We sell reproduction furniture to owners of small houses and flats, and customers keep asking for a table that stands by a wall and opens for a meal or for writing.
Please design a drop-leaf table with a leaf on each long side and a drawer, to sit well among dark nineteenth-century furniture.

1. Volume: 120 a year, in small batches.
2. With the leaves down it must fit a space 950 mm long and 550 mm deep, handles included.
3. With both leaves up, the surface must be at least 750 x 800 mm. Height 700 to 750 mm, for ordinary dining chairs.
4. One person must be able to raise either leaf alone, with no tools or loose parts. A knock from a knee must not dislodge the support.
5. A raised leaf must lie within 1 mm of the centre at the joint and within 3 mm of level at its outer edge. Leaf up or down, someone standing by the table should see no open slot and no metal there.
6. 100 N anywhere on one raised leaf must not tip the empty table. The fixed centre must carry 500 N.
7. The drawer must be at least 250 x 350 x 50 mm inside and hold 5 kg of cutlery or stationery. It must open two thirds of its length with less than 20 N.
8. Homes are dry in winter and damp in summer. Nothing may split or jam.
9. Mass no more than 18 kg, so that one person can shift it.
10. The top must come off with an ordinary screwdriver for repairs.
11. This is an upper-middle product. Finish matters more than the last saving, but tooling that serves only this table will not pay.
12. We have a general furniture works with sawing, planing, turning, CNC routing, veneering, steam bending, upholstery and spraying. We buy from timber, sheet, ironmongery, foundry and metalwork suppliers.

**Design reasoning**

**Width, stance and tipping**

Three widths govern this table: closed, open and between the feet. I make the fixed top 460 mm between its joints and each leaf 205 mm, which gives 870 mm open. The hanging leaves stand outside the joints, so the closed table is 490 mm deep. The top is 752 mm long and 725 mm high.

The legs must stay inside the hanging leaves. I put their outer faces 432 mm apart, 11 mm inside a plumb leaf on each side. The feet then bear out to about 198 mm from the middle, while a raised leaf's edge is at 435 mm. Adding up the pieces gives 17.6 kg, or 173 N. One raised leaf shifts the centre of mass about 10 mm towards itself, so the table tips at 173 x 188 / 237 = 137 N on the edge. That clears the 100 N asked, but someone leaning on a leaf can tip the table. This stays open: the buyer must be asked whether a warning label will do, or a gate leg is wanted despite its mass.

**Holding a leaf up**

A gate leg would cure the tipping. It would also add two legs of about 0.65 kg each, plus their rails, where people put their knees. Sliding bars need about as much length inside the frame as outside, and under the middle of a leaf they would have to pass above the drawer, where I have only 16 mm. I choose a wooden bracket that folds along each side of the frame and swings out under the leaf.

The bracket meets the leaf 145 mm from the hinge. 100 N at the edge gives 100 x 205 / 145 = 141 N there, and the leaf's own weight brings it to about 155 N. This acts 173.5 mm from the pivot. The bracket's two knuckles are 48 mm apart between centres, so each takes 155 x 173.5 / 48 = 560 N. With 23.5 mm of height and 7.9 mm of wood behind the pin hole, the shear is 560 / (2 x 7.9 x 23.5) = 1.5 MPa. Beech shears along the grain at about 10 MPa or more, so it holds. The pin is a bought 8 x 110 mm steel one, tight in the rail and free in the bracket.

A plain bracket could be knocked back, so each leaf carries a beech wedge with a 1 in 8 slope and a seat. The bracket runs up the slope and meets the seat's high wall at a right angle, then the leaf drops onto it. A 1.5 mm lip holds it there. To fold it, the user lifts the leaf slightly. Folded, the bracket lies behind the leaf, and a hollow in its back gives the fingers a hold.

**The long edges of the top**

Square edges on plain hinges would show the hinges and a gap once the leaf hangs. I use a rule joint: a 10 mm quarter-round on the top and a 10.8 mm cove on the leaf, both centred on the hinge pin. The pin lies 3 mm above the underside, straight below the top's 5 mm shoulder. The leaf's lip stands 0.4 mm off that shoulder when level, and they touch at about 91.5 degrees. Riding over the wedge's lip takes the leaf only 0.7 degrees past level, so the joint does not bind.

Each leaf has three bought brass table hinges, let in flush. Top and leaves are 18 mm mahogany with the grain along the hinges, so seasonal movement does not strain them.

Across the grain, a top of flat-sawn boards moves about 460 x 0.0024 x 4 = 4.4 mm for a 4-point change in moisture. I therefore fix it on its centre line and put the eight side screws in slots with 2 mm of travel each way. At 136 mm from the centre they need about 1.3 mm.

**Frame and drawer**

The leaves and brackets take up both sides, so the drawer goes in the end. Four turned mahogany legs carry the frame. Square tapered legs would be quicker to make, but they suit an earlier and plainer style. The block at the top of each leg is 54 mm square, with room for mortises from two directions. The thinnest part is the 23 mm ankle: 500 N on one leg is 500 / 415 = 1.2 MPa.

The aprons are 124 x 20 mm, pine at the sides and mahogany at the visible rear. Their tenons are 74 mm high. The beech rail that carries each bracket has one too, beside the apron's. An upper rail dovetailed into the leg tops keeps the front legs from spreading. The lower rail has upright twin tenons, so its glue meets long grain.

The drawer is 450 mm long, with oak sides and back, a mahogany front and a plywood bottom that does not swell across its width. It slides on oak runners between pine guides. Pine kickers above stop it tipping and also take the top's side screws. They overhang the runners, so a straight driver reaches those screws with the drawer out. A 10 mm hole in the lower rail lets the driver through to the front centre screw.

**Making and assembly**

At 120 a year everything must come from stock cutters and simple jigs. Panels are edge-glued, sanded and routed on both faces. All four legs share one turning, and the grooves beside its beads are no tighter than the round lathe tool. Routed mortises have round ends, so the tenons are rounded to fill them. Dovetails have rounded backs for the same reason. Runners, guides and kickers are crosscut from planed strip. Show wood is stained and varnished. The guides, drawer sides and wedges are waxed where they rub, and thin PTFE tape lines the runners, kickers and lower rail. Hinges, pins and screws are bought.

Each side is built first: knuckle rail onto the apron, bracket and pin, then the two legs. The rear apron and lower rail join the sides, and the upper rail drops in from above. Runners, guides, stops, kickers and ledger follow. The top, already carrying its leaves and wedges, is screwed on from below. If a leaf stands high, its wedge's seat is pared. The drawer goes in last, and its button is turned up behind the upper rail.

**Against the brief**

1. Volume: met. Nothing needs special tooling.
2. Closed space: met, 763 mm over the knobs and 490 mm over the leaves.
3. Open size and height: met, 752 x 870 mm and 725 mm high. There is only 583 mm under the frame, so sitters belong at the leaves, where there is 219 mm of overhang with the open bracket in the middle of it.
4. Raising a leaf: met in layout. The seat's hold against a knock is to be tested.
5. Level and joint: flush by design at the joint. The bracket's 0.2 mm of play on its pin can drop the outer edge about 0.7 mm; bending under load is to be tested. The joint hides the hinges, up or down, and its gaps, 0.4 mm up and 0.8 mm down, have wood behind them, so no slot is open.
6. Tipping: met, 137 N. Strength under a leaf load is to be tested, and the side apron's tenons are the doubt. The 155 N acts 196 mm from them, which is 15.2 Nm at each end. Taken by the tenons alone, that is about 7 MPa of torsional shear, close to what breaks pine. The kickers, glued to the apron and screwed to the top, take a share I cannot state. Nor is the twist shared evenly: the knuckle rail stiffens the apron as far as one leg, which may take nearly all 30.4 Nm. The rail is therefore tenoned into that leg too, beside the apron. Two 74 x 10 mm tenons 22.5 mm apart then carry 30,400 / 22.5 = 1350 N each, one up and one down, and the peak shear is 1.5 x 1350 / (74 x 10) = 2.7 MPa, under half of what breaks pine. Centre load: a 250 mm strip of the top spanning 610 mm alone would see 5.6 MPa under 500 N, where mahogany breaks at about 70 MPa. Met by calculation, with a proof load to follow.
7. Drawer: size met, 298 x 410 x 62 mm inside, less 10 mm of length at the turn-button. Load met: 5 kg spread over the 6 mm bottom gives 49 x 298 / 8 / (410 x 6 x 6 / 6) = 0.7 MPa, under a tenth of what breaks plywood. Pull met by calculation. Loaded, the drawer weighs about 67 N and would take 13 N to start at a waxed friction of 0.2. Two thirds out, it also bears up on the kickers and would need about 0.2 x (106 + 39) = 29 N. Friction has to stay below 20 / 145 = 0.138, so thin PTFE tape lines the runners, kickers and lower rail. At 0.1, which I take for PTFE on wood, the pull is 0.1 x 145 = 14.5 N; it is to be measured. Without a catch the drawer would pull right out and, full, could fall on a foot, so an oak turn-button on its back catches behind the upper rail at 366 mm. Turned flat, it lets the drawer out, and it must be turned up again when the drawer goes back.
8. Seasons: met by calculation for the top and the drawer front, which swells about 0.8 mm into a 1 mm gap. The glued joints are to be tested through the seasons. In a dry season the hanging leaves may lean on the legs' top beads.
9. Mass: not shown. The sum gives 17.6 kg, only 0.4 kg under the limit, and timber varies by more than that. Before release the sum must be redone with the densities of the bought boards, and lighter mahogany chosen if it passes 18 kg; the table is to be weighed. An 840 x 925 mm top on a frame to match, with beech fillers beyond the brackets, would bring it to 20.1 kg. The space beyond the brackets is therefore left open, and the top is kept near the 750 x 800 mm allowed, in length first, since narrower leaves take overhang from the sitters. The beech rails and brackets account for about 1.7 kg, and I keep their depth for the knuckles.
10. Top removal: met, ten screws from below.
11. Cost: not costed; timber, ironmongery and hours must be priced before release.
12. Shop: met, using only ordinary work and bought hardware.

design.py (build123d, millimetres) builds the pieces and their assembly, and ends with product, the parts list, where each made piece names the folder of its shop programs. Its other words: bodies: what moves as one, the first standing still; joins: how the copies of a body hold; joints: a tree, each at 0 in the pose drawn; after: joints that move first; holds_by: the pair that keeps a setting, or hand, or load; stops: copies that meet at the end of a range; order: each copy with the way it comes from, and how far; show: about six seconds of the product at work; comes_out: pulls right out; carries: the load of its use; yearly: how many are made in a year; spec: the ratings, loads, sizes and flows of such a product.

FILE: design.py
"""Pembroke table: a fixed top, two drop leaves on rule joints, swing brackets, turned legs and a drawer."""
from math import acos, atan2, degrees

from build123d import *


# Top and leaves; CLOSED is the width between the rule joints' shoulders
LENGTH, HEIGHT, CLOSED, OPEN = 752, 725, 460, 870
TOP_T, LEAF_CORNER, TOP_EASE = 18, 15, 2
RULE_R, RULE_GAP, LIP_GAP = 10, 0.8, 0.4  # the gap at the lip lets a leaf rise a little past level
UNDER = HEIGHT - TOP_T
SHOULDER, LEAF_W = CLOSED / 2, (OPEN - CLOSED) / 2  # the hinge axis lies straight under the rule joint's shoulder

# Table hinges, three to a leaf, let in flush with their barrels upward
HINGE_AT = (-260, 0, 260)
HINGE_W, HINGE_T, HINGE_CORNER, SHORT_PLATE, LONG_PLATE = 32, 2, 4, 34, 46
BARREL_R, HINGE_PIN_R, SEAT_PLAY = 3, 1.5, 0.3
BARREL_SLOT_W, BARREL_SLOT_DEEP, LONG_PLATE_ROOM = 8, 7, 2.5
SHORT_HOLES = ((-10, -12), (10, -12), (0, -27))
LONG_HOLES = ((-10, 24), (10, 24), (0, 39))

# Legs: centres from the table's middle, and the turning as (height, diameter, radius) of each bead (+) and cove (-)
LEG, BLOCK_H, LEG_X, LEG_Y, EASE = 54, 158, 189, 330, 1.5
DRUM_D, SCORE_Z, SCORE_R, SCORE_D = 51, 361, 1.25, 50.5
BEAD_Z, BEAD_D = 518, 53  # the top bead, which a hanging leaf can meet
TURNING = [  # the quirks beside the beads are no sharper than R1.5, for the round lathe tool
    (8, 35, 8), (24, 23, -10), (72, 28, -4),  # bun foot and ankle
    (80, 40, 3), (84, 39, -1.5), (92.5, 50, 7), (101, 41, -1.5), (103.5, 41, 1.5), (107.5, 35, -2),  # collar
    (360, 52, 1800), (370, 52, 5), (376.5, 45, -1.5), (378.5, 45, 1.5),  # swelling taper and its shoulder
    (389, 34, -8), (403, 53, 5.5),  # cove and lower ring
    (419, 38, -12), (421, 38, -35), (451, 53, 22), (453, 53, 7.5), (462, 44, -1.5), (464, 44, 1.5),  # vase
    (473, 34, -7), (486, 53, 5.5), (492.5, 45, -1.5), (494.5, 45, 1.5),  # cove and upper ring
    (504, 34, -8), (BEAD_Z, BEAD_D, 5), (524, DRUM_D, -2),  # cove, bead and drum
]
BLOCK_Z = UNDER - BLOCK_H

# Frame
UPPER_T, OPENING, LOWER_T = 16, 86, 22
APRON_H = UPPER_T + OPENING + LOWER_T
END_SPAN, SIDE_SPAN = 2 * LEG_X - LEG, 2 * LEG_Y - LEG
APRON_T, REVEAL = 20, 2  # the side and rear of the frame stand back from the legs' faces
APRON_Z, RUN_Z = UNDER - APRON_H / 2, UNDER - UPPER_T - OPENING
REAR_AT = LEG_Y + LEG / 2 - REVEAL - APRON_T / 2

# Round-edged tenons that fill their mortises; the lower rail has upright twins, whose cheeks meet long grain
MORTISE_W, MORTISE_DEEP, TENON_L, GLUE = 10, 29, 28, 0.1
APRON_TENON, RAIL_TENON, TWIN_TENONS = 74, 20, (-13, 13)

# Machine dovetails as (width, thickness, length, corner radius); their round backs seat in the sockets
DRAWER_TAIL, RAIL_TAIL, TAIL_SLOPE = (19, 9, 14, 6), (34, 14, 24, 8), 8

# Swing brackets on wooden knuckles
KNUCKLE_T, KNUCKLE_H, FINGERS, PLAY = 25, 120, 5, 0.5
BRACKET_T, BRACKET_DROP, BRACKET_EASE = 24, 4, 2  # it swings BRACKET_DROP under the level leaf
REACH, TIP_H, HEEL, THROAT = 190, 22, 60, (100, 10)
PIVOT_D, PIVOT_L, PIVOT_TIGHT, PIVOT_FREE, PUNCH_D = 8, 110, 7.9, 8.2, 4
GRIP_AT, GRIP_L, GRIP_W, GRIP_DEEP = (130, 20), 20, 40, 14  # finger hollow behind the bracket's lower edge
FINGER, NOSE_R = KNUCKLE_H / FINGERS, BRACKET_T / 2
RAIL_GAPS, BRACKET_GAPS = (-FINGER, FINGER), (-2 * FINGER, 0, 2 * FINGER)
RAIL_FLOOR, BRACKET_FLOOR = BRACKET_T / 2 + PLAY, KNUCKLE_T / 2 + PLAY
BRACKET_TOP = KNUCKLE_H / 2 - BRACKET_DROP + PLAY / 2
OGEE = [(HEEL, -KNUCKLE_H / 2, 45), (*THROAT, 60), (REACH, BRACKET_TOP - TIP_H, 16)]  # corners and their radii
STRIP_L = SIDE_SPAN - 2 * PLAY  # what lies between the legs stops short of them
KNUCKLE_AT = LEG_X + LEG / 2 - REVEAL - KNUCKLE_T / 2
SIDE_AT = KNUCKLE_AT - (KNUCKLE_T + APRON_T) / 2
KNUCKLE_Z = UNDER - KNUCKLE_H / 2
KNUCKLE_SCREWS = [(x, z) for x in (-250, -50) for z in (-10, 30)]

# A 1 in 8 wedge is let into each leaf, its thin end flush; the bracket runs up it and drops into a seat
WEDGE_L, WEDGE_W, WEDGE_AT, WEDGE_SUNK, WEDGE_RUN, WEDGE_LIP = 80, 36, 145, 2, 8, 1.5
SEAT_W = BRACKET_T + 2 * PLAY
WEDGE_TOE = SEAT_W - BRACKET_T / 2 + (BRACKET_DROP + WEDGE_LIP) * WEDGE_RUN  # from the middle of the open bracket
WEDGE_HEEL, WEDGE_X, WEDGE_H = WEDGE_TOE - WEDGE_L, WEDGE_TOE - WEDGE_L / 2, WEDGE_L / WEDGE_RUN
WEDGE = [(WEDGE_TOE, 0), (WEDGE_TOE, WEDGE_SUNK), (WEDGE_HEEL, WEDGE_SUNK), (WEDGE_HEEL, -WEDGE_H)]

# Runners, kickers, guides, stops and ledger; the kickers overhang the runners, so a driver reaches the top's screws
RUNNER_W, KICKER_W, LEDGER_L, STOP_L, STOP_H, SLOT_EDGE, SLOT_TRAVEL = 25, 45, 120, 60, 25, 12, 4
STRIP_SCREWS, LEDGER_SCREWS, TOP_SLOTS = (-200, 0, 200), (-30, 30), (-260, -100, 100, 260)
RUNNER_AT, KICKER_AT = SIDE_AT - (APRON_T + RUNNER_W) / 2, SIDE_AT - (APRON_T + KICKER_W) / 2
LEDGER_AT, SLOT_Y = REAR_AT - (APRON_T + KICKER_W) / 2, SLOT_EDGE - KICKER_W / 2
GUIDE_T = SIDE_AT - APRON_T / 2 - END_SPAN / 2
STOP_W = RUNNER_W - GUIDE_T

# Drawer, from its face and from the runners
DRAWER_W, FRONT_H, KNOB_X = END_SPAN - 3 * PLAY, OPENING - 3 * PLAY, 88
FRONT_Y, FRONT_Z = -LEG_Y - LEG / 2, PLAY + FRONT_H / 2
DRAWER_L, END_T, SIDE_T, SIDE_H, BACK_H = 450, 20, 12, 84, 62
TAIL_PITCH, BOTTOM_T, BOTTOM_SCREWS = 27, 6, (-80, 80)
GROOVE_Z, GROOVE_W, GROOVE_DEEP = 8, 6.5, 4
BACK_Z = GROOVE_Z + BOTTOM_T
SIDE_SPAN_IN = DRAWER_L - 2 * END_T
BOTTOM_W, BOTTOM_L = DRAWER_W - 2 * (SIDE_T - GROOVE_DEEP + PLAY), DRAWER_L - END_T + GROOVE_DEEP - PLAY
FRONT_TAILS = [SIDE_H / 2 + k * TAIL_PITCH for k in (-1, 0, 1)]
BACK_TAILS = [BACK_Z + (BACK_H + k * TAIL_PITCH) / 2 for k in (-1, 1)]
STOP_Y = FRONT_Y + DRAWER_L + STOP_L / 2
BUTTON_L, BUTTON_W, BUTTON_T, BUTTON_Z = 72, 16, 10, 60  # turned up, it catches behind the upper rail

# Knob: (height, diameter, corner radius) of its base, step, neck and dome
KNOB_L = 30
KNOB = [(4, 41, 2), (5, 33, 1.5), (8, 33, 1.5), (9, 21, 3), (15, 21, 3), (18, 40, 3), (24, 40, 5), (KNOB_L, 20, 24)]

# Countersunk wood screws as (diameter, length), and their holes
TOP_SCREW, FRAME_SCREW, KNOB_SCREW, KICKER_SCREW = (4, 30), (4, 40), (4, 45), (4, 60)
HINGE_SCREW, BOTTOM_SCREW = (3.5, 13), (3.5, 25)
CLEAR_D, SINK_D, PILOT_D, PILOT_DEEP, DRIVER_D = 4.5, 8, 2.8, 15, 10
SMALL_CLEAR_D, SMALL_SINK_D, SMALL_PILOT_D = 4, 7, 2.5
TOP_PILOT_DEEP, HINGE_PILOT_DEEP, RAIL_PILOT_DEEP, BOTTOM_PILOT_DEEP, KNOB_PILOT_DEEP = 14, 13, 20, 20, 25

ON, BELOW = (Align.CENTER, Align.CENTER, Align.MIN), (Align.CENTER, Align.CENTER, Align.MAX)


def facing(normal, *points):
    """Places on a face, each with its z axis out of the wood."""
    return [Location(Plane(p, z_dir=normal)) for p in points]


def screw_holes(places, clear=CLEAR_D, sink=SINK_D):
    with Locations(*places):
        CounterSinkHole(clear / 2, sink / 2, counter_sink_angle=90)


def rounded_outline(corners):
    """A polygon of (x, y, corner radius)."""
    with BuildSketch() as outline:
        Polygon(*[(x, y) for x, y, _ in corners], align=None)
        for x, y, r in corners:
            if r:
                fillet(outline.vertices().sort_by_distance((x, y, 0))[0], r)
    return outline.sketch


def leg_outline():
    """The beads and coves, joined by their common tangents."""
    circles = [(Vector(d / 2 - r, z), r) for z, d, r in [(0, 0, 0), *TURNING, (BLOCK_Z, DRUM_D, 0)]]
    with BuildSketch() as outline:
        with BuildLine():
            last = None
            for (a, ra), (b, rb) in zip(circles, circles[1:]):
                out = (b - a).normalized().rotate(Axis.Z, -degrees(acos((ra - rb) / (b - a).length)))
                if last:
                    TangentArc(last @ 1, a + out * ra, tangent=last % 1)
                last = Line(a + out * ra, b + out * rb)
            Polyline(last @ 1, (0, BLOCK_Z), (0, 0))
        make_face()
    return outline.sketch


def knob_outline():
    return rounded_outline([(0, 0, 0), (KNOB[0][1] / 2, 0, 0), *[(d / 2, z, r) for z, d, r in KNOB], (0, KNOB_L, 0)])


def bracket_outline():
    return rounded_outline([(-NOSE_R, BRACKET_TOP, 0), (-NOSE_R, -KNUCKLE_H / 2, 0), *OGEE, (REACH, BRACKET_TOP, 0)])


def wedge_outline(gap=0):
    with BuildSketch() as outline:
        with Locations((WEDGE_X, 0)):
            RectangleRounded(WEDGE_L + 2 * gap, WEDGE_W + 2 * gap, HINGE_CORNER)
    return outline.sketch


def dovetail(width, thick, length, r, gap=0):
    """A socket, or with a gap at its flanks a tail: sunk below z = 0 and centred on the wood's edge at x = 0."""
    with BuildPart() as tail:
        with BuildSketch(Plane.XY.offset(-length)):
            RectangleRounded(2 * thick, width - 2 * gap, r - gap)
        extrude(amount=length)
        draft(tail.faces().filter_by(Axis.Z, reverse=True), Plane.XY.offset(-length), TAIL_SLOPE)
    return tail.part


def tailed_length(span, tail):
    return span + 2 * (tail[2] - GLUE)


def add_tails(tail, end, centres, face):
    """On the end of a board at x = end, flush with its face at z = face."""
    with Locations(*[Location(Plane((end, y, face), x_dir=(0, 0, 1), z_dir=(-end, 0, 0))) for y in centres]):
        add(dovetail(*tail, GLUE))


def tenons(span, height, centres=(0,)):
    """Upright tenons for both ends of a rail that lies along x."""
    with BuildPart() as bar:
        with BuildSketch(Plane.YZ):
            with Locations(*[(y, 0) for y in centres]):
                SlotOverall(height - 2 * GLUE, MORTISE_W - 2 * GLUE, rotation=90)
        extrude(amount=span / 2 + TENON_L, both=True)
    return bar.part


def hinge_seat(start, end):
    """The plan of a plate's recess, from the hinge axis."""
    with BuildSketch() as seat:
        with Locations(*[(x, (start + end) / 2) for x in HINGE_AT]):
            RectangleRounded(HINGE_W + 2 * SEAT_PLAY, end - start + 2 * SEAT_PLAY, HINGE_CORNER)
    return seat.sketch


TOP_SEATS = {HINGE_T: (-SHORT_PLATE, BARREL_SLOT_W / 2), LONG_PLATE_ROOM: (0, RULE_R + HINGE_CORNER)}  # by their depth
LEAF_SEAT = (0, LONG_PLATE)
TOP_HINGE_PILOTS = [(x + u, s * (SHOULDER + v)) for s in (-1, 1) for x in HINGE_AT for u, v in SHORT_HOLES]
LEAF_PILOTS = [(x + u, v) for x in HINGE_AT for u, v in LONG_HOLES]
TOP_PILOTS = [(-LEG_Y, 0), (LEDGER_AT, 0), *[(x, s * (KICKER_AT + SLOT_Y)) for s in (-1, 1) for x in TOP_SLOTS]]


def make_top():
    # Three edge-glued boards with the grain along x, routed and drawn as one panel
    with BuildPart() as top:
        with BuildSketch(Plane.YZ):
            with Locations((-SHOULDER, BARREL_R), (SHOULDER, BARREL_R)):
                Circle(RULE_R)
            Rectangle(2 * SHOULDER, TOP_T, align=(Align.CENTER, Align.MIN))
        extrude(amount=LENGTH / 2, both=True)
        with BuildSketch(Plane.XZ):
            RectangleRounded(LENGTH, TOP_T, TOP_EASE, align=(Align.CENTER, Align.MIN))
        extrude(amount=SHOULDER + RULE_R, both=True, mode=Mode.INTERSECT)
        for turn in (0, 180):
            edge = Plane(Rot(0, 0, turn) * Pos(0, SHOULDER))
            for depth, seat in TOP_SEATS.items():
                with BuildSketch(edge):
                    add(hinge_seat(*seat))
                extrude(amount=depth, mode=Mode.SUBTRACT)
            with BuildSketch(edge):
                with Locations(*[(x, 0) for x in HINGE_AT]):
                    SlotCenterToCenter(HINGE_W, BARREL_SLOT_W)
            extrude(amount=BARREL_SLOT_DEEP, mode=Mode.SUBTRACT)
        with Locations(*TOP_HINGE_PILOTS):
            Hole(SMALL_PILOT_D / 2, HINGE_PILOT_DEEP)
        with Locations(*TOP_PILOTS):
            Hole(PILOT_D / 2, TOP_PILOT_DEEP)
    return top.part


def leaf_outline():
    x = LENGTH / 2
    return rounded_outline([(x, LIP_GAP, 0), (x, LEAF_W, LEAF_CORNER), (-x, LEAF_W, LEAF_CORNER), (-x, LIP_GAP, 0)])


def make_leaf():
    """Drawn raised, with the hinge axis along x."""
    # Two edge-glued boards with the grain along x, routed and drawn as one panel
    underside = Plane.XY.offset(-BARREL_R)
    with BuildPart() as leaf:
        with BuildSketch(underside):
            add(leaf_outline())
        extrude(amount=TOP_T)
        fillet([e for e in leaf.edges() if e.center().Y > RULE_R and e.bounding_box().size.Z < 1], TOP_EASE)
        with BuildSketch(Plane.YZ):
            Circle(RULE_R + RULE_GAP)
            Rectangle(2 * (RULE_R + RULE_GAP), BARREL_R, align=(Align.CENTER, Align.MAX))
        extrude(amount=LENGTH / 2, both=True, mode=Mode.SUBTRACT)
        with BuildSketch(underside):
            add(hinge_seat(*LEAF_SEAT))
        extrude(amount=HINGE_T, mode=Mode.SUBTRACT)
        with BuildSketch(underside):
            with Locations((0, WEDGE_AT)):
                add(wedge_outline(GLUE))
        extrude(amount=WEDGE_SUNK, mode=Mode.SUBTRACT)
        with Locations(*facing((0, 0, -1), *[(x, y, -BARREL_R) for x, y in LEAF_PILOTS])):
            Hole(SMALL_PILOT_D / 2, HINGE_PILOT_DEEP)
    return leaf.part


def make_leg(side, end):
    """side: -1 left, 1 right; end: -1 front, 1 rear."""
    across = Plane((-side * LEG / 2, 0, 0), x_dir=(0, 0, 1), z_dir=(-side, 0, 0))
    along = Plane((side * (SIDE_AT - LEG_X), -end * LEG / 2, APRON_Z), x_dir=(0, 0, 1), z_dir=(0, -end, 0))
    with BuildPart() as leg:
        with BuildSketch(Plane.XZ):
            add(leg_outline())
            with Locations((SCORE_D / 2 + SCORE_R, SCORE_Z)):
                Circle(SCORE_R, mode=Mode.SUBTRACT)
        revolve(axis=Axis.Z)
        with BuildSketch(Plane.XY.offset(BLOCK_Z)):
            RectangleRounded(LEG, LEG, EASE)
        extrude(amount=BLOCK_H)
        with BuildSketch(along):
            SlotOverall(APRON_TENON, MORTISE_W)
            if side == end:  # the leg that the knuckle rail reaches
                with Locations((0, SIDE_AT - KNUCKLE_AT)):
                    SlotOverall(APRON_TENON, MORTISE_W)
        extrude(amount=-MORTISE_DEEP, mode=Mode.SUBTRACT)
        with BuildSketch(across):
            if end > 0:
                with Locations((APRON_Z, side * (REAR_AT - LEG_Y))):
                    SlotOverall(APRON_TENON, MORTISE_W)
            else:
                with Locations(*[(RUN_Z - LOWER_T / 2, y) for y in TWIN_TENONS]):
                    SlotOverall(RAIL_TENON, MORTISE_W)
        extrude(amount=-MORTISE_DEEP, mode=Mode.SUBTRACT)
        if end < 0:
            with Locations(across.location * Pos(UNDER, 0)):
                add(dovetail(*RAIL_TAIL), mode=Mode.SUBTRACT)
    return leg.part


def make_front_left_leg():
    return make_leg(-1, -1)


def make_front_right_leg():
    return make_leg(1, -1)


def make_rear_left_leg():
    return make_leg(-1, 1)


def make_rear_right_leg():
    return make_leg(1, 1)


KICKER_Z, RUNNER_Z = (APRON_H - UPPER_T) / 2, (LOWER_T - APRON_H) / 2
SIDE_APRON_PILOTS = [(x, -APRON_T / 2, z) for x in STRIP_SCREWS for z in (RUNNER_Z, KICKER_Z)]
SIDE_APRON_HOLES = [(x, -APRON_T / 2, z + KNUCKLE_Z - APRON_Z) for x, z in KNUCKLE_SCREWS]
REAR_APRON_PILOTS = [(x, -APRON_T / 2, KICKER_Z) for x in LEDGER_SCREWS]
KNUCKLE_PILOTS = [(x, -KNUCKLE_T / 2, z) for x, z in KNUCKLE_SCREWS]


def make_side_apron():
    with BuildPart() as apron:
        Box(SIDE_SPAN, APRON_T, APRON_H)
        add(tenons(SIDE_SPAN, APRON_TENON))
        screw_holes(facing((0, -1, 0), *SIDE_APRON_HOLES))
        with Locations(*facing((0, -1, 0), *SIDE_APRON_PILOTS)):
            Hole(PILOT_D / 2, PILOT_DEEP)
    return apron.part


def make_rear_apron():
    with BuildPart() as apron:
        Box(END_SPAN, APRON_T, APRON_H)
        add(tenons(END_SPAN, APRON_TENON))
        with Locations(*facing((0, -1, 0), *REAR_APRON_PILOTS)):
            Hole(PILOT_D / 2, PILOT_DEEP)
    return apron.part


def make_lower_rail():
    with BuildPart() as rail:
        Box(END_SPAN, LEG, LOWER_T)
        fillet(rail.edges().filter_by(Axis.X), EASE)
        add(tenons(END_SPAN, RAIL_TENON, TWIN_TENONS))
        Hole(DRIVER_D / 2)  # lets the top's front screw and its driver through
    return rail.part


def make_upper_rail():
    with BuildPart() as rail:
        Box(END_SPAN, LEG, UPPER_T)
        for s in (-1, 1):
            add_tails(RAIL_TAIL, s * END_SPAN / 2, [0], UPPER_T / 2)
        Box(tailed_length(END_SPAN, RAIL_TAIL), LEG, UPPER_T, mode=Mode.INTERSECT)
        screw_holes(facing((0, 0, -1), (0, 0, -UPPER_T / 2)))
    return rail.part


def make_knuckle_rail():
    """The pivot is the z axis, and +y is outward. The pin stands on a step, and is punched out from below."""
    with BuildPart() as rail:
        with BuildSketch() as plan:
            with Locations((NOSE_R, 0)):
                Rectangle(STRIP_L / 2 + NOSE_R, KNUCKLE_T, align=(Align.MAX, Align.CENTER))
            fillet(plan.vertices().group_by(Axis.X)[-1], NOSE_R)
        extrude(amount=KNUCKLE_H / 2, both=True)
        with BuildSketch(Plane.YZ.offset(-STRIP_L / 2)):  # its tenon, level with the apron's
            with Locations((0, APRON_Z - KNUCKLE_Z)):
                SlotOverall(APRON_TENON - 2 * GLUE, MORTISE_W - 2 * GLUE, rotation=90)
        extrude(amount=-(PLAY + TENON_L))
        with Locations(*[(0, 0, z) for z in RAIL_GAPS]):
            Box(2 * RAIL_FLOOR, KNUCKLE_T, FINGER, mode=Mode.SUBTRACT)
        with Locations((0, 0, KNUCKLE_H / 2)):
            Hole(PIVOT_TIGHT / 2, PIVOT_L)
        with Locations((0, 0, KNUCKLE_H / 2 - PIVOT_L)):
            CounterSinkHole(PUNCH_D / 2, PIVOT_TIGHT / 2, counter_sink_angle=118)
        with Locations(*facing((0, -1, 0), *KNUCKLE_PILOTS)):
            Hole(PILOT_D / 2, RAIL_PILOT_DEEP)
    return rail.part


def make_bracket():
    with BuildPart() as bracket:
        with BuildSketch(Plane.YZ.offset(-NOSE_R)):
            with Locations((0, BRACKET_TOP)):
                RectangleRounded(BRACKET_T, BRACKET_TOP + KNUCKLE_H / 2, BRACKET_EASE, align=(Align.CENTER, Align.MAX))
        extrude(amount=NOSE_R + REACH)
        with BuildSketch(Plane.XZ):
            add(bracket_outline())
        extrude(amount=BRACKET_T, both=True, mode=Mode.INTERSECT)
        with BuildSketch():
            Rectangle(REACH, BRACKET_T, align=(Align.MIN, Align.CENTER))
            Circle(NOSE_R)
        extrude(amount=KNUCKLE_H / 2, both=True, mode=Mode.INTERSECT)
        with Locations(*[(0, 0, z) for z in BRACKET_GAPS]):
            Box(2 * BRACKET_FLOOR, BRACKET_T, FINGER + PLAY, mode=Mode.SUBTRACT)
        Hole(PIVOT_FREE / 2)
        with BuildSketch(Plane.XZ.offset(BRACKET_T / 2)):
            with Locations(GRIP_AT):
                SlotCenterToCenter(GRIP_L, GRIP_W)
        extrude(amount=-GRIP_DEEP, mode=Mode.SUBTRACT)
    return bracket.part

def make_wedge():
    """The leaf's underside is z = 0. The seat's high wall stops the bracket, and its low lip keeps it from sliding back."""
    with BuildPart() as wedge:
        with BuildSketch(Plane.XZ):
            Polygon(*WEDGE, align=None)
        extrude(amount=WEDGE_W / 2, both=True)
        with BuildSketch():
            add(wedge_outline())
        extrude(amount=WEDGE_H, both=True, mode=Mode.INTERSECT)
        with Locations(((SEAT_W - BRACKET_T) / 2, 0, -BRACKET_DROP)):
            Box(SEAT_W, WEDGE_W, WEDGE_H, align=BELOW, mode=Mode.SUBTRACT)
    return wedge.part


def strip(length, width, thick, screws):
    """A strip that is screwed to an apron on its +y side."""
    with BuildPart() as part:
        Box(length, width, thick)
        screw_holes(facing((0, -1, 0), *[(x, -width / 2, 0) for x in screws]))
    return part.part


def make_runner(side):
    with BuildPart() as runner:
        add(strip(STRIP_L, RUNNER_W, LOWER_T, STRIP_SCREWS))
        with Locations((-side * STOP_Y, -GUIDE_T / 2, LOWER_T / 2)):
            Hole(PILOT_D / 2, PILOT_DEEP)
    return runner.part


def make_left_runner():
    return make_runner(-1)


def make_right_runner():
    return make_runner(1)

def make_kicker():
    """The top's screws slide in countersunk slots as the top swells and shrinks."""
    with BuildPart() as kicker:
        add(strip(STRIP_L, KICKER_W, UPPER_T, STRIP_SCREWS))
        for x in TOP_SLOTS:
            underside = Plane.XY.shift_origin((x, SLOT_Y, 0)).offset(-UPPER_T / 2)
            for width, depth, taper in ((CLEAR_D, UPPER_T, 0), (SINK_D, (SINK_D - CLEAR_D) / 2, 45)):
                with BuildSketch(underside):
                    SlotCenterToCenter(SLOT_TRAVEL, width, rotation=90)
                extrude(amount=depth, taper=taper, mode=Mode.SUBTRACT)
    return kicker.part


def make_ledger():
    with BuildPart() as ledger:
        add(strip(LEDGER_L, KICKER_W, UPPER_T, LEDGER_SCREWS))
        screw_holes(facing((0, 0, -1), (0, 0, -UPPER_T / 2)))
    return ledger.part


def make_guide():
    with BuildPart() as guide:
        Box(STRIP_L, GUIDE_T, LOWER_T)
    return guide.part


def make_drawer_stop():
    with BuildPart() as stop:
        Box(STOP_L, STOP_W, STOP_H)
        screw_holes([Pos(0, 0, STOP_H / 2)])
    return stop.part


def cut_sockets(heights):
    """In both ends of a drawer's front or back, whose inner face is z = 0."""
    with Locations(*[(s * DRAWER_W / 2, y) for s in (-1, 1) for y in heights]):
        add(dovetail(*DRAWER_TAIL), mode=Mode.SUBTRACT)


def make_drawer_front():
    """Drawn inner face up, with y the height above the runners."""
    with BuildPart() as front:
        with Locations((0, FRONT_Z)):
            Box(DRAWER_W, FRONT_H, END_T, align=BELOW)
        fillet(front.edges().group_by(Axis.Z)[0], EASE)
        cut_sockets(FRONT_TAILS)
        with Locations((0, GROOVE_Z + BOTTOM_T / 2)):
            Box(DRAWER_W, GROOVE_W, GROOVE_DEEP, align=BELOW, mode=Mode.SUBTRACT)
        screw_holes([Pos(x, FRONT_Z) for x in (-KNOB_X, KNOB_X)])
    return front.part


def make_drawer_back():
    """The bottom is screwed up into it, and it is lower than the sides to let the air out."""
    with BuildPart() as back:
        with Locations((0, BACK_Z + BACK_H / 2)):
            Box(DRAWER_W, BACK_H, END_T, align=BELOW)
        cut_sockets(BACK_TAILS)
        with Locations(*facing((0, -1, 0), *[(x, BACK_Z, -END_T / 2) for x in BOTTOM_SCREWS])):
            Hole(SMALL_PILOT_D / 2, BOTTOM_PILOT_DEEP)
        with Locations((0, BUTTON_Z, 0)):
            Hole(SMALL_PILOT_D / 2, PILOT_DEEP)
    return back.part


def make_drawer_button():
    """It turns about its screw on the inner face of the drawer's back."""
    with BuildPart() as button:
        with BuildSketch():
            SlotOverall(BUTTON_L, BUTTON_W)
        extrude(amount=BUTTON_T)
        screw_holes([Pos(0, 0, BUTTON_T)], SMALL_CLEAR_D, SMALL_SINK_D)
    return button.part


def make_drawer_side(side):
    """Drawn outer face down on z = 0; the front of the right side is at +x."""
    corner = (Align.CENTER, Align.MIN, Align.MIN)
    with BuildPart() as wall:
        Box(SIDE_SPAN_IN, SIDE_H, SIDE_T, align=corner)
        with Locations((0, GROOVE_Z + BOTTOM_T / 2, SIDE_T)):
            Box(SIDE_SPAN_IN, GROOVE_W, GROOVE_DEEP, align=BELOW, mode=Mode.SUBTRACT)
        for s, heights in ((side, FRONT_TAILS), (-side, BACK_TAILS)):
            add_tails(DRAWER_TAIL, s * SIDE_SPAN_IN / 2, heights, 0)
        Box(tailed_length(SIDE_SPAN_IN, DRAWER_TAIL), SIDE_H, SIDE_T, align=corner, mode=Mode.INTERSECT)
    return wall.part


def make_left_drawer_side():
    return make_drawer_side(-1)


def make_right_drawer_side():
    return make_drawer_side(1)


BOTTOM_HOLES = [(x, (BOTTOM_L - END_T) / 2, 0) for x in BOTTOM_SCREWS]


def make_drawer_bottom():
    with BuildPart() as bottom:
        Box(BOTTOM_W, BOTTOM_L, BOTTOM_T, align=ON)
        screw_holes(facing((0, 0, -1), *BOTTOM_HOLES), SMALL_CLEAR_D, SMALL_SINK_D)
    return bottom.part


def make_knob():
    with BuildPart() as knob:
        with BuildSketch(Plane.XZ):
            add(knob_outline())
        revolve(axis=Axis.Z)
        Hole(PILOT_D / 2, KNOB_PILOT_DEEP)
    return knob.part


def make_hinge_plate(length, holes):
    """Half a bought table hinge about the x axis. The short plate, toward -y, has the outer knuckles and the pin."""
    way, middle = (1 if length > 0 else -1), HINGE_W / 2
    with BuildPart() as plate:
        with BuildSketch(Plane.XY.offset(-BARREL_R)) as plan:
            with Locations((0, length / 2)):
                Rectangle(HINGE_W, abs(length))
            fillet(plan.vertices().group_by(Axis.Y)[-1 if way > 0 else 0], HINGE_CORNER)
        extrude(amount=HINGE_T)
        Cylinder(BARREL_R, HINGE_W, rotation=(0, 90, 0))
        with Locations(*([(-middle, 0), (middle, 0)] if way > 0 else [(0, 0)])):
            Box(middle + SEAT_PLAY, BARREL_SLOT_W, BARREL_SLOT_W, mode=Mode.SUBTRACT)
        if way > 0:
            Cylinder(HINGE_PIN_R + 0.05, HINGE_W, rotation=(0, 90, 0), mode=Mode.SUBTRACT)
        else:
            Cylinder(HINGE_PIN_R, HINGE_W, rotation=(0, 90, 0))
        screw_holes(facing((0, 0, -1), *[(x, y, -BARREL_R) for x, y in holes]), SMALL_CLEAR_D, SMALL_SINK_D)
    return plate.part


def make_wood_screw(d, length):
    with BuildPart() as screw:
        with BuildSketch(Plane.XZ):
            Polygon((0, 0), (0, -length), (0.15, -length), (d / 2, 1.2 * d - length), (d / 2, -d / 2), (d, 0), align=None)
        revolve(axis=Axis.Z)
    return screw.part


def make_pivot_pin():
    with BuildPart() as pin:
        Cylinder(PIVOT_D / 2, PIVOT_L, align=ON)
        chamfer(pin.edges().filter_by(GeomType.CIRCLE), PIVOT_D / 10)
    return pin.part


if __name__ == "__main__":
    sides = [Rot(0, 0, -90), Rot(0, 0, 90)]  # right and left: x along the table, y outward
    axes = [s * Pos(0, SHOULDER, UNDER + BARREL_R) for s in sides]
    hanging = [a * Rot(-90, 0, 0) for a in axes]
    aprons = [s * Pos(0, SIDE_AT, APRON_Z) for s in sides]
    pivots = [s * Pos(0, KNUCKLE_AT, KNUCKLE_Z) for s in sides]
    runners = [s * Pos(0, RUNNER_AT, RUN_Z - LOWER_T / 2) for s in sides]
    kickers = [s * Pos(0, KICKER_AT, UNDER - UPPER_T / 2) for s in sides]
    stops = [Pos(s * (RUNNER_AT - GUIDE_T / 2), STOP_Y, RUN_Z + STOP_H / 2) * Rot(0, 0, 90) for s in (1, -1)]
    ledger = Pos(0, LEDGER_AT, UNDER - UPPER_T / 2)
    top = Pos(0, 0, UNDER) * Rot(0, 0, 90)
    drawer = Pos(0, FRONT_Y, RUN_Z)
    bottom = drawer * Pos(0, DRAWER_L - BOTTOM_L / 2, GROOVE_Z)
    upright = Rot(90, 0, 0)
    outward, inward, upward = Rot(90, 0, 0), Rot(-90, 0, 0), Rot(180, 0, 0)  # the way a screw is driven
    leaf, apron, rail, bracket = make_leaf(), make_side_apron(), make_knuckle_rail(), make_bracket()
    kicker, guide, stop, knob, pin, wedge = make_kicker(), make_guide(), make_drawer_stop(), make_knob(), make_pivot_pin(), make_wedge()
    short_plate, long_plate = make_hinge_plate(-SHORT_PLATE, SHORT_HOLES), make_hinge_plate(LONG_PLATE, LONG_HOLES)
    top_screw, screw, knob_screw, kicker_screw, hinge_screw, bottom_screw = (
        make_wood_screw(*s) for s in (TOP_SCREW, FRAME_SCREW, KNOB_SCREW, KICKER_SCREW, HINGE_SCREW, BOTTOM_SCREW))
    assembly = Compound(children=[
        top * make_top(),  # Top-1
        *[h * leaf for h in hanging],  # Leaf
        Pos(-LEG_X, -LEG_Y) * make_front_left_leg(),  # Front left leg-1
        Pos(LEG_X, -LEG_Y) * make_front_right_leg(),  # Front right leg-1
        Pos(-LEG_X, LEG_Y) * make_rear_left_leg(),  # Rear left leg-1
        Pos(LEG_X, LEG_Y) * make_rear_right_leg(),  # Rear right leg-1
        *[a * apron for a in aprons],  # Side apron
        Pos(0, REAR_AT, APRON_Z) * make_rear_apron(),  # Rear apron-1
        Pos(0, -LEG_Y, RUN_Z - LOWER_T / 2) * make_lower_rail(),  # Lower rail-1
        Pos(0, -LEG_Y, UNDER - UPPER_T / 2) * make_upper_rail(),  # Upper rail-1
        *[p * rail for p in pivots],  # Knuckle rail
        *[p * Pos(0, 0, -PLAY / 2) * bracket for p in pivots],  # Bracket
        *[p * Pos(0, 0, KNUCKLE_H / 2 - PIVOT_L) * pin for p in pivots],  # Pivot pin
        *[h * Pos(0, WEDGE_AT, -BARREL_R) * wedge for h in hanging],  # Wedge
        runners[0] * make_right_runner(),  # Right runner-1
        runners[1] * make_left_runner(),  # Left runner-1
        *[k * kicker for k in kickers],  # Kicker
        *[r * Pos(0, STOP_W / 2, LOWER_T) * guide for r in runners],  # Guide
        *[s * stop for s in stops],  # Drawer stop
        ledger * make_ledger(),  # Ledger-1
        drawer * Pos(0, END_T) * Rot(0, 0, 180) * upright * make_drawer_front(),  # Drawer front-1
        drawer * Pos(0, DRAWER_L - END_T) * upright * make_drawer_back(),  # Drawer back-1
        drawer * Pos(0, DRAWER_L - END_T) * upright * Pos(0, BUTTON_Z) * make_drawer_button(),  # Drawer button-1
        drawer * Pos(DRAWER_W / 2, DRAWER_L / 2) * sides[0] * upright * make_right_drawer_side(),  # Right drawer side-1
        drawer * Pos(-DRAWER_W / 2, DRAWER_L / 2) * sides[1] * upright * make_left_drawer_side(),  # Left drawer side-1
        bottom * make_drawer_bottom(),  # Drawer bottom-1
        *[drawer * Pos(x, 0, FRONT_Z) * upright * knob for x in (-KNOB_X, KNOB_X)],  # Knob
        *[a * Pos(x, 0) * short_plate for a in axes for x in HINGE_AT],  # Hinge short plate
        *[h * Pos(x, 0) * long_plate for h in hanging for x in HINGE_AT],  # Hinge long plate
        *[top * Pos(p) * upward * hinge_screw for p in TOP_HINGE_PILOTS],  # Hinge screw
        *[h * Pos(x, y, -BARREL_R) * upward * hinge_screw for h in hanging for x, y in LEAF_PILOTS],  # Hinge screw
        *[top * Pos(x, y, -UPPER_T) * upward * top_screw for x, y in TOP_PILOTS],  # Top screw
        *[a * Pos(p) * outward * screw for a in aprons for p in SIDE_APRON_HOLES],  # Rail screw
        *[s * Pos(0, 0, STOP_H / 2) * screw for s in stops],  # Stop screw
        *[r * Pos(x, -RUNNER_W / 2) * outward * screw for r in runners for x in STRIP_SCREWS],  # Strip screw
        *[k * Pos(x, -KICKER_W / 2) * outward * kicker_screw for k in kickers for x in STRIP_SCREWS],  # Kicker screw
        *[ledger * Pos(x, -KICKER_W / 2) * outward * kicker_screw for x in LEDGER_SCREWS],  # Kicker screw
        *[drawer * Pos(x, END_T, FRONT_Z) * inward * knob_screw for x in (-KNOB_X, KNOB_X)],  # Knob screw
        *[bottom * Pos(p) * upward * bottom_screw for p in BOTTOM_HOLES],  # Bottom screw
        drawer * Pos(0, DRAWER_L - END_T) * upright * Pos(0, BUTTON_Z, BUTTON_T) * bottom_screw,  # Button screw-1
    ])


def copies(name, first, last):
    return [f"{name}-{k}" for k in range(first, last + 1)]


def put(names, way, travel):
    return {"put": [names] if isinstance(names, str) else names, "from": way, "travel": travel}


WOODS = {
    "mahogany": ["Top", "Leaf", "Front left leg", "Front right leg", "Rear left leg", "Rear right leg", "Rear apron",
                 "Lower rail", "Upper rail", "Drawer front", "Knob"],
    "oak": ["Right runner", "Left runner", "Drawer stop", "Drawer back", "Right drawer side", "Left drawer side",
            "Drawer button"],
    "pine": ["Side apron", "Kicker", "Guide", "Ledger"],
    "beech": ["Knuckle rail", "Bracket", "Wedge"],
    "plywood": ["Drawer bottom"],
}
POLISH = "#b24c1a mahogany"  # amber varnish
# Wax is for running faces; thin PTFE tape lines those of the runners, kickers and lower rail instead
WAXED = ["Guide", "Right drawer side", "Left drawer side", "Wedge"]
SCREWS = {"Hinge screw": HINGE_SCREW, "Top screw": TOP_SCREW, "Rail screw": FRAME_SCREW, "Stop screw": FRAME_SCREW,
          "Strip screw": FRAME_SCREW, "Kicker screw": KICKER_SCREW, "Knob screw": KNOB_SCREW, "Bottom screw": BOTTOM_SCREW,
          "Button screw": BOTTOM_SCREW}
HINGE = {"bought": f"brass table hinge {HINGE_W} x {SHORT_PLATE + LONG_PLATE}", "material": "brass C260", "finish": "brass"}
SIDES = [(1, 1, "right"), (2, -1, "left")]
UP, DOWN, REAR, FRONT, RIGHT = [0, 0, 1], [0, 0, -1], [0, 1, 0], [0, -1, 0], [1, 0, 0]
LEAF_IN = -int(10 * degrees(atan2(SHOULDER - BARREL_R - LEG_X - BEAD_D / 2, UNDER + BARREL_R - BEAD_Z))) / 10  # until it meets the legs' top beads
LEAF_OUT = 90 + int(10 * degrees(atan2(LIP_GAP, TOP_T - BARREL_R))) / 10  # until its lip meets the top's shoulder
LEVEL, LIFTED = 90, 91  # lifted, the wedge's lip clears the bracket
DRAWER_SIDES = ["Right drawer side-1", "Left drawer side-1"]

product = {
    "name": "Pembroke drop-leaf table",
    "yearly": 120,
    "pieces": {
        **{n: {"folder": n.lower().replace(" ", "_"), "material": wood,
               "finish": POLISH if wood == "mahogany" else f"waxed {wood}" if n in WAXED else wood}
           for wood, names in WOODS.items() for n in names},
        **{n: {"bought": f"WOOD {d}x{length}"} for n, (d, length) in SCREWS.items()},
        "Hinge short plate": HINGE, "Hinge long plate": HINGE,
        "Pivot pin": {"bought": f"ISO2338 {PIVOT_D}x{PIVOT_L}"},
    },
    "bodies": {
        "frame": ["Top-1"],
        **{f"{hand} leaf": [f"Leaf-{k}", f"Wedge-{k}", *copies("Hinge long plate", 3 * k - 2, 3 * k),
                            *copies("Hinge screw", 9 * k + 10, 9 * k + 18)] for k, s, hand in SIDES},
        **{f"{hand} bracket": [f"Bracket-{k}"] for k, s, hand in SIDES},
        "drawer": ["Drawer front-1", "Drawer back-1", *DRAWER_SIDES, "Drawer bottom-1", *copies("Knob", 1, 2),
                   *copies("Knob screw", 1, 2), *copies("Bottom screw", 1, 2), "Button screw-1"],
        "drawer button": ["Drawer button-1"],
    },
    "joins": [  # tenons are glued on their cheeks; their shoulders stay dry, so that the aprons can move
        *[[a, b, "glue"] for k, s, hand in SIDES for a, b in (
            (f"Side apron-{k}", f"Front {hand} leg-1"), (f"Side apron-{k}", f"Rear {hand} leg-1"),
            ("Rear apron-1", f"Rear {hand} leg-1"), ("Lower rail-1", f"Front {hand} leg-1"), ("Upper rail-1", f"Front {hand} leg-1"),
            (f"Knuckle rail-{k}", f"Side apron-{k}"), (f"Kicker-{k}", f"Side apron-{k}"),
            (f"{hand.title()} runner-1", f"Side apron-{k}"), (f"Guide-{k}", f"{hand.title()} runner-1"),
            (f"Drawer stop-{k}", f"{hand.title()} runner-1"), (f"Wedge-{k}", f"Leaf-{k}"))],
        ["Ledger-1", "Rear apron-1", "glue"],
        ["Knuckle rail-1", "Rear right leg-1", "glue"], ["Knuckle rail-2", "Front left leg-1", "glue"],
        *[[wall, end, "glue"] for wall in DRAWER_SIDES for end in ("Drawer front-1", "Drawer back-1")],
        *[[knob, "Drawer front-1", "glue"] for knob in copies("Knob", 1, 2)],  # keeps it from turning off its screw
        *[[f"Pivot pin-{k}", f"Knuckle rail-{k}", "press"] for k, s, hand in SIDES],
    ],
    "joints": [
        # A leaf is held only when it is level and its bracket is out; else the hand lowers it
        *[{"name": f"{hand} leaf", "type": "hinge", "on": "frame", "moves": f"{hand} leaf", "at": [s * SHOULDER, 0, UNDER + BARREL_R],
           "axis": [0, -s, 0], "range": [LEAF_IN, LEAF_OUT], "holds_by": [f"Wedge-{k}", f"Bracket-{k}"]} for k, s, hand in SIDES],
        # The wedge's seat catches an open bracket; a folded one is free, shut in by the hanging leaf
        *[{"name": f"{hand} bracket", "type": "hinge", "on": "frame", "moves": f"{hand} bracket", "at": [s * KNUCKLE_AT, 0, KNUCKLE_Z],
           "axis": UP, "range": [0, 90], "after": {f"{hand} leaf": LIFTED}, "holds_by": [f"Bracket-{k}", f"Wedge-{k}"]} for k, s, hand in SIDES],
        {"name": "drawer", "type": "slide", "on": "frame", "moves": "drawer", "at": [0, FRONT_Y, RUN_Z], "axis": FRONT,
         "range": [0, DRAWER_L], "comes_out": True},
        # Turned up, the button stops the drawer at the upper rail; flat, as drawn, it lets the drawer out
        {"name": "drawer button", "type": "hinge", "on": "drawer", "moves": "drawer button",
         "at": [0, FRONT_Y + DRAWER_L - END_T, RUN_Z + BUTTON_Z], "axis": FRONT, "range": [0, 360],
         "holds_by": ["Drawer button-1", "Drawer back-1"]},
    ],
    "stops": [
        *[stop for k, s, hand in SIDES for stop in (
            {"joint": f"{hand} leaf", "at": LEAF_OUT, "between": [f"Leaf-{k}", "Top-1"]},
            {"joint": f"{hand} leaf", "at": LEAF_IN, "between": [f"Leaf-{k}", f"Front {hand} leg-1"]},
            {"joint": f"{hand} bracket", "at": 0, "between": [f"Bracket-{k}", f"Side apron-{k}"]},  # its tip meets 0.2 degrees further
            {"joint": f"{hand} bracket", "at": 90, "between": [f"Bracket-{k}", f"Wedge-{k}"]})],
        {"joint": "drawer", "at": 0, "between": ["Drawer back-1", "Drawer stop-1"]},
    ],
    "order": [  # the top is fitted with the table upside down on the bench
        *[{"group": f"{hand} side", "steps": [
            {"put": [f"Side apron-{k}"]},
            put(f"Knuckle rail-{k}", [s, 0, 0], 30),
            put(copies("Rail screw", 4 * k - 3, 4 * k), [-s, 0, 0], 50),
            put(f"Bracket-{k}", [s, 0, 0], 30),
            put(f"Pivot pin-{k}", UP, KNUCKLE_H),
            put(f"Front {hand} leg-1", FRONT, 40),
            put(f"Rear {hand} leg-1", REAR, 40),
        ]} for k, s, hand in SIDES],
        {"put": ["@left side"]},
        put(["Rear apron-1", "Lower rail-1"], RIGHT, 40),
        put("@right side", RIGHT, 40),
        put("Upper rail-1", UP, 30),
        *[step for k, s, hand in SIDES for step in (
            put(f"{hand.title()} runner-1", UP, 130),
            put(copies("Strip screw", 3 * k - 2, 3 * k), [-s, 0, 0], 50),
            put(f"Guide-{k}", UP, 110),
            put(f"Drawer stop-{k}", UP, 110),
            put(f"Stop screw-{k}", UP, 50))],
        put(["Kicker-1", "Kicker-2", "Ledger-1"], UP, 30),
        *[put(copies("Kicker screw", 3 * k - 2, 3 * k), [-s, 0, 0], 70) for k, s, hand in SIDES],
        put(copies("Kicker screw", 7, 8), FRONT, 70),
        {"group": "top", "steps": [
            {"put": ["Top-1"]},
            *[put([f"Hinge short plate-{n}", f"Hinge long plate-{n}"], DOWN, 20) for n in range(1, 7)],
            put(copies("Hinge screw", 1, 18), DOWN, 20),
            *[step for k, s, hand in SIDES for step in (
                put(f"Leaf-{k}", [s, 0, 0], 30),
                put(f"Wedge-{k}", [-s, 0, 0], 20),
                put(copies("Hinge screw", 9 * k + 10, 9 * k + 18), [-s, 0, 0], 20))],
        ]},
        put("@top", UP, 260),
        put(copies("Top screw", 1, 10), DOWN, HEIGHT),
        {"group": "drawer", "steps": [
            {"put": ["Left drawer side-1"]},
            put(["Drawer front-1", "Drawer back-1"], RIGHT, 20),
            put("Right drawer side-1", RIGHT, 20),
            put("Drawer bottom-1", REAR, DRAWER_L),
            put(copies("Bottom screw", 1, 2), DOWN, 30),
            put("Drawer button-1", FRONT, 30),
            put("Button screw-1", FRONT, 50),
            put(copies("Knob", 1, 2), FRONT, 10),
            put(copies("Knob screw", 1, 2), REAR, 50),
        ]},
        put("@drawer", FRONT, DRAWER_L + 40),
    ],
    "show": [
        {"move": {"right leaf": LIFTED, "left leaf": LIFTED}, "seconds": 2},
        {"move": {"right bracket": 90, "left bracket": 90}, "seconds": 1.3},
        {"move": {"right leaf": LEVEL, "left leaf": LEVEL}, "seconds": 0.4},
        {"move": {"drawer": 300}, "seconds": 1.3},
        {"move": {"drawer": 0}, "seconds": 1},
    ],
    "carries": [{"on": ["Top-1"], "newtons": 500}, {"on": ["Drawer bottom-1"], "newtons": 50}],

    "spec": {
        "size": [LENGTH / 2 - FRONT_Y + KNOB_L, CLOSED + 2 * (TOP_T - BARREL_R), HEIGHT],  # over the knobs and the hanging leaves
        "grams": 17600,
        # A raised leaf is rated for 100 N; at 137 N on its edge the empty table tips
        "loads": [{"on": f"Bracket-{k}", "newtons": 155, "way": DOWN,
                   "at": [s * KNUCKLE_AT, -s * (SHOULDER + WEDGE_AT - KNUCKLE_AT), UNDER - BRACKET_DROP]} for k, s, hand in SIDES],
    },
}
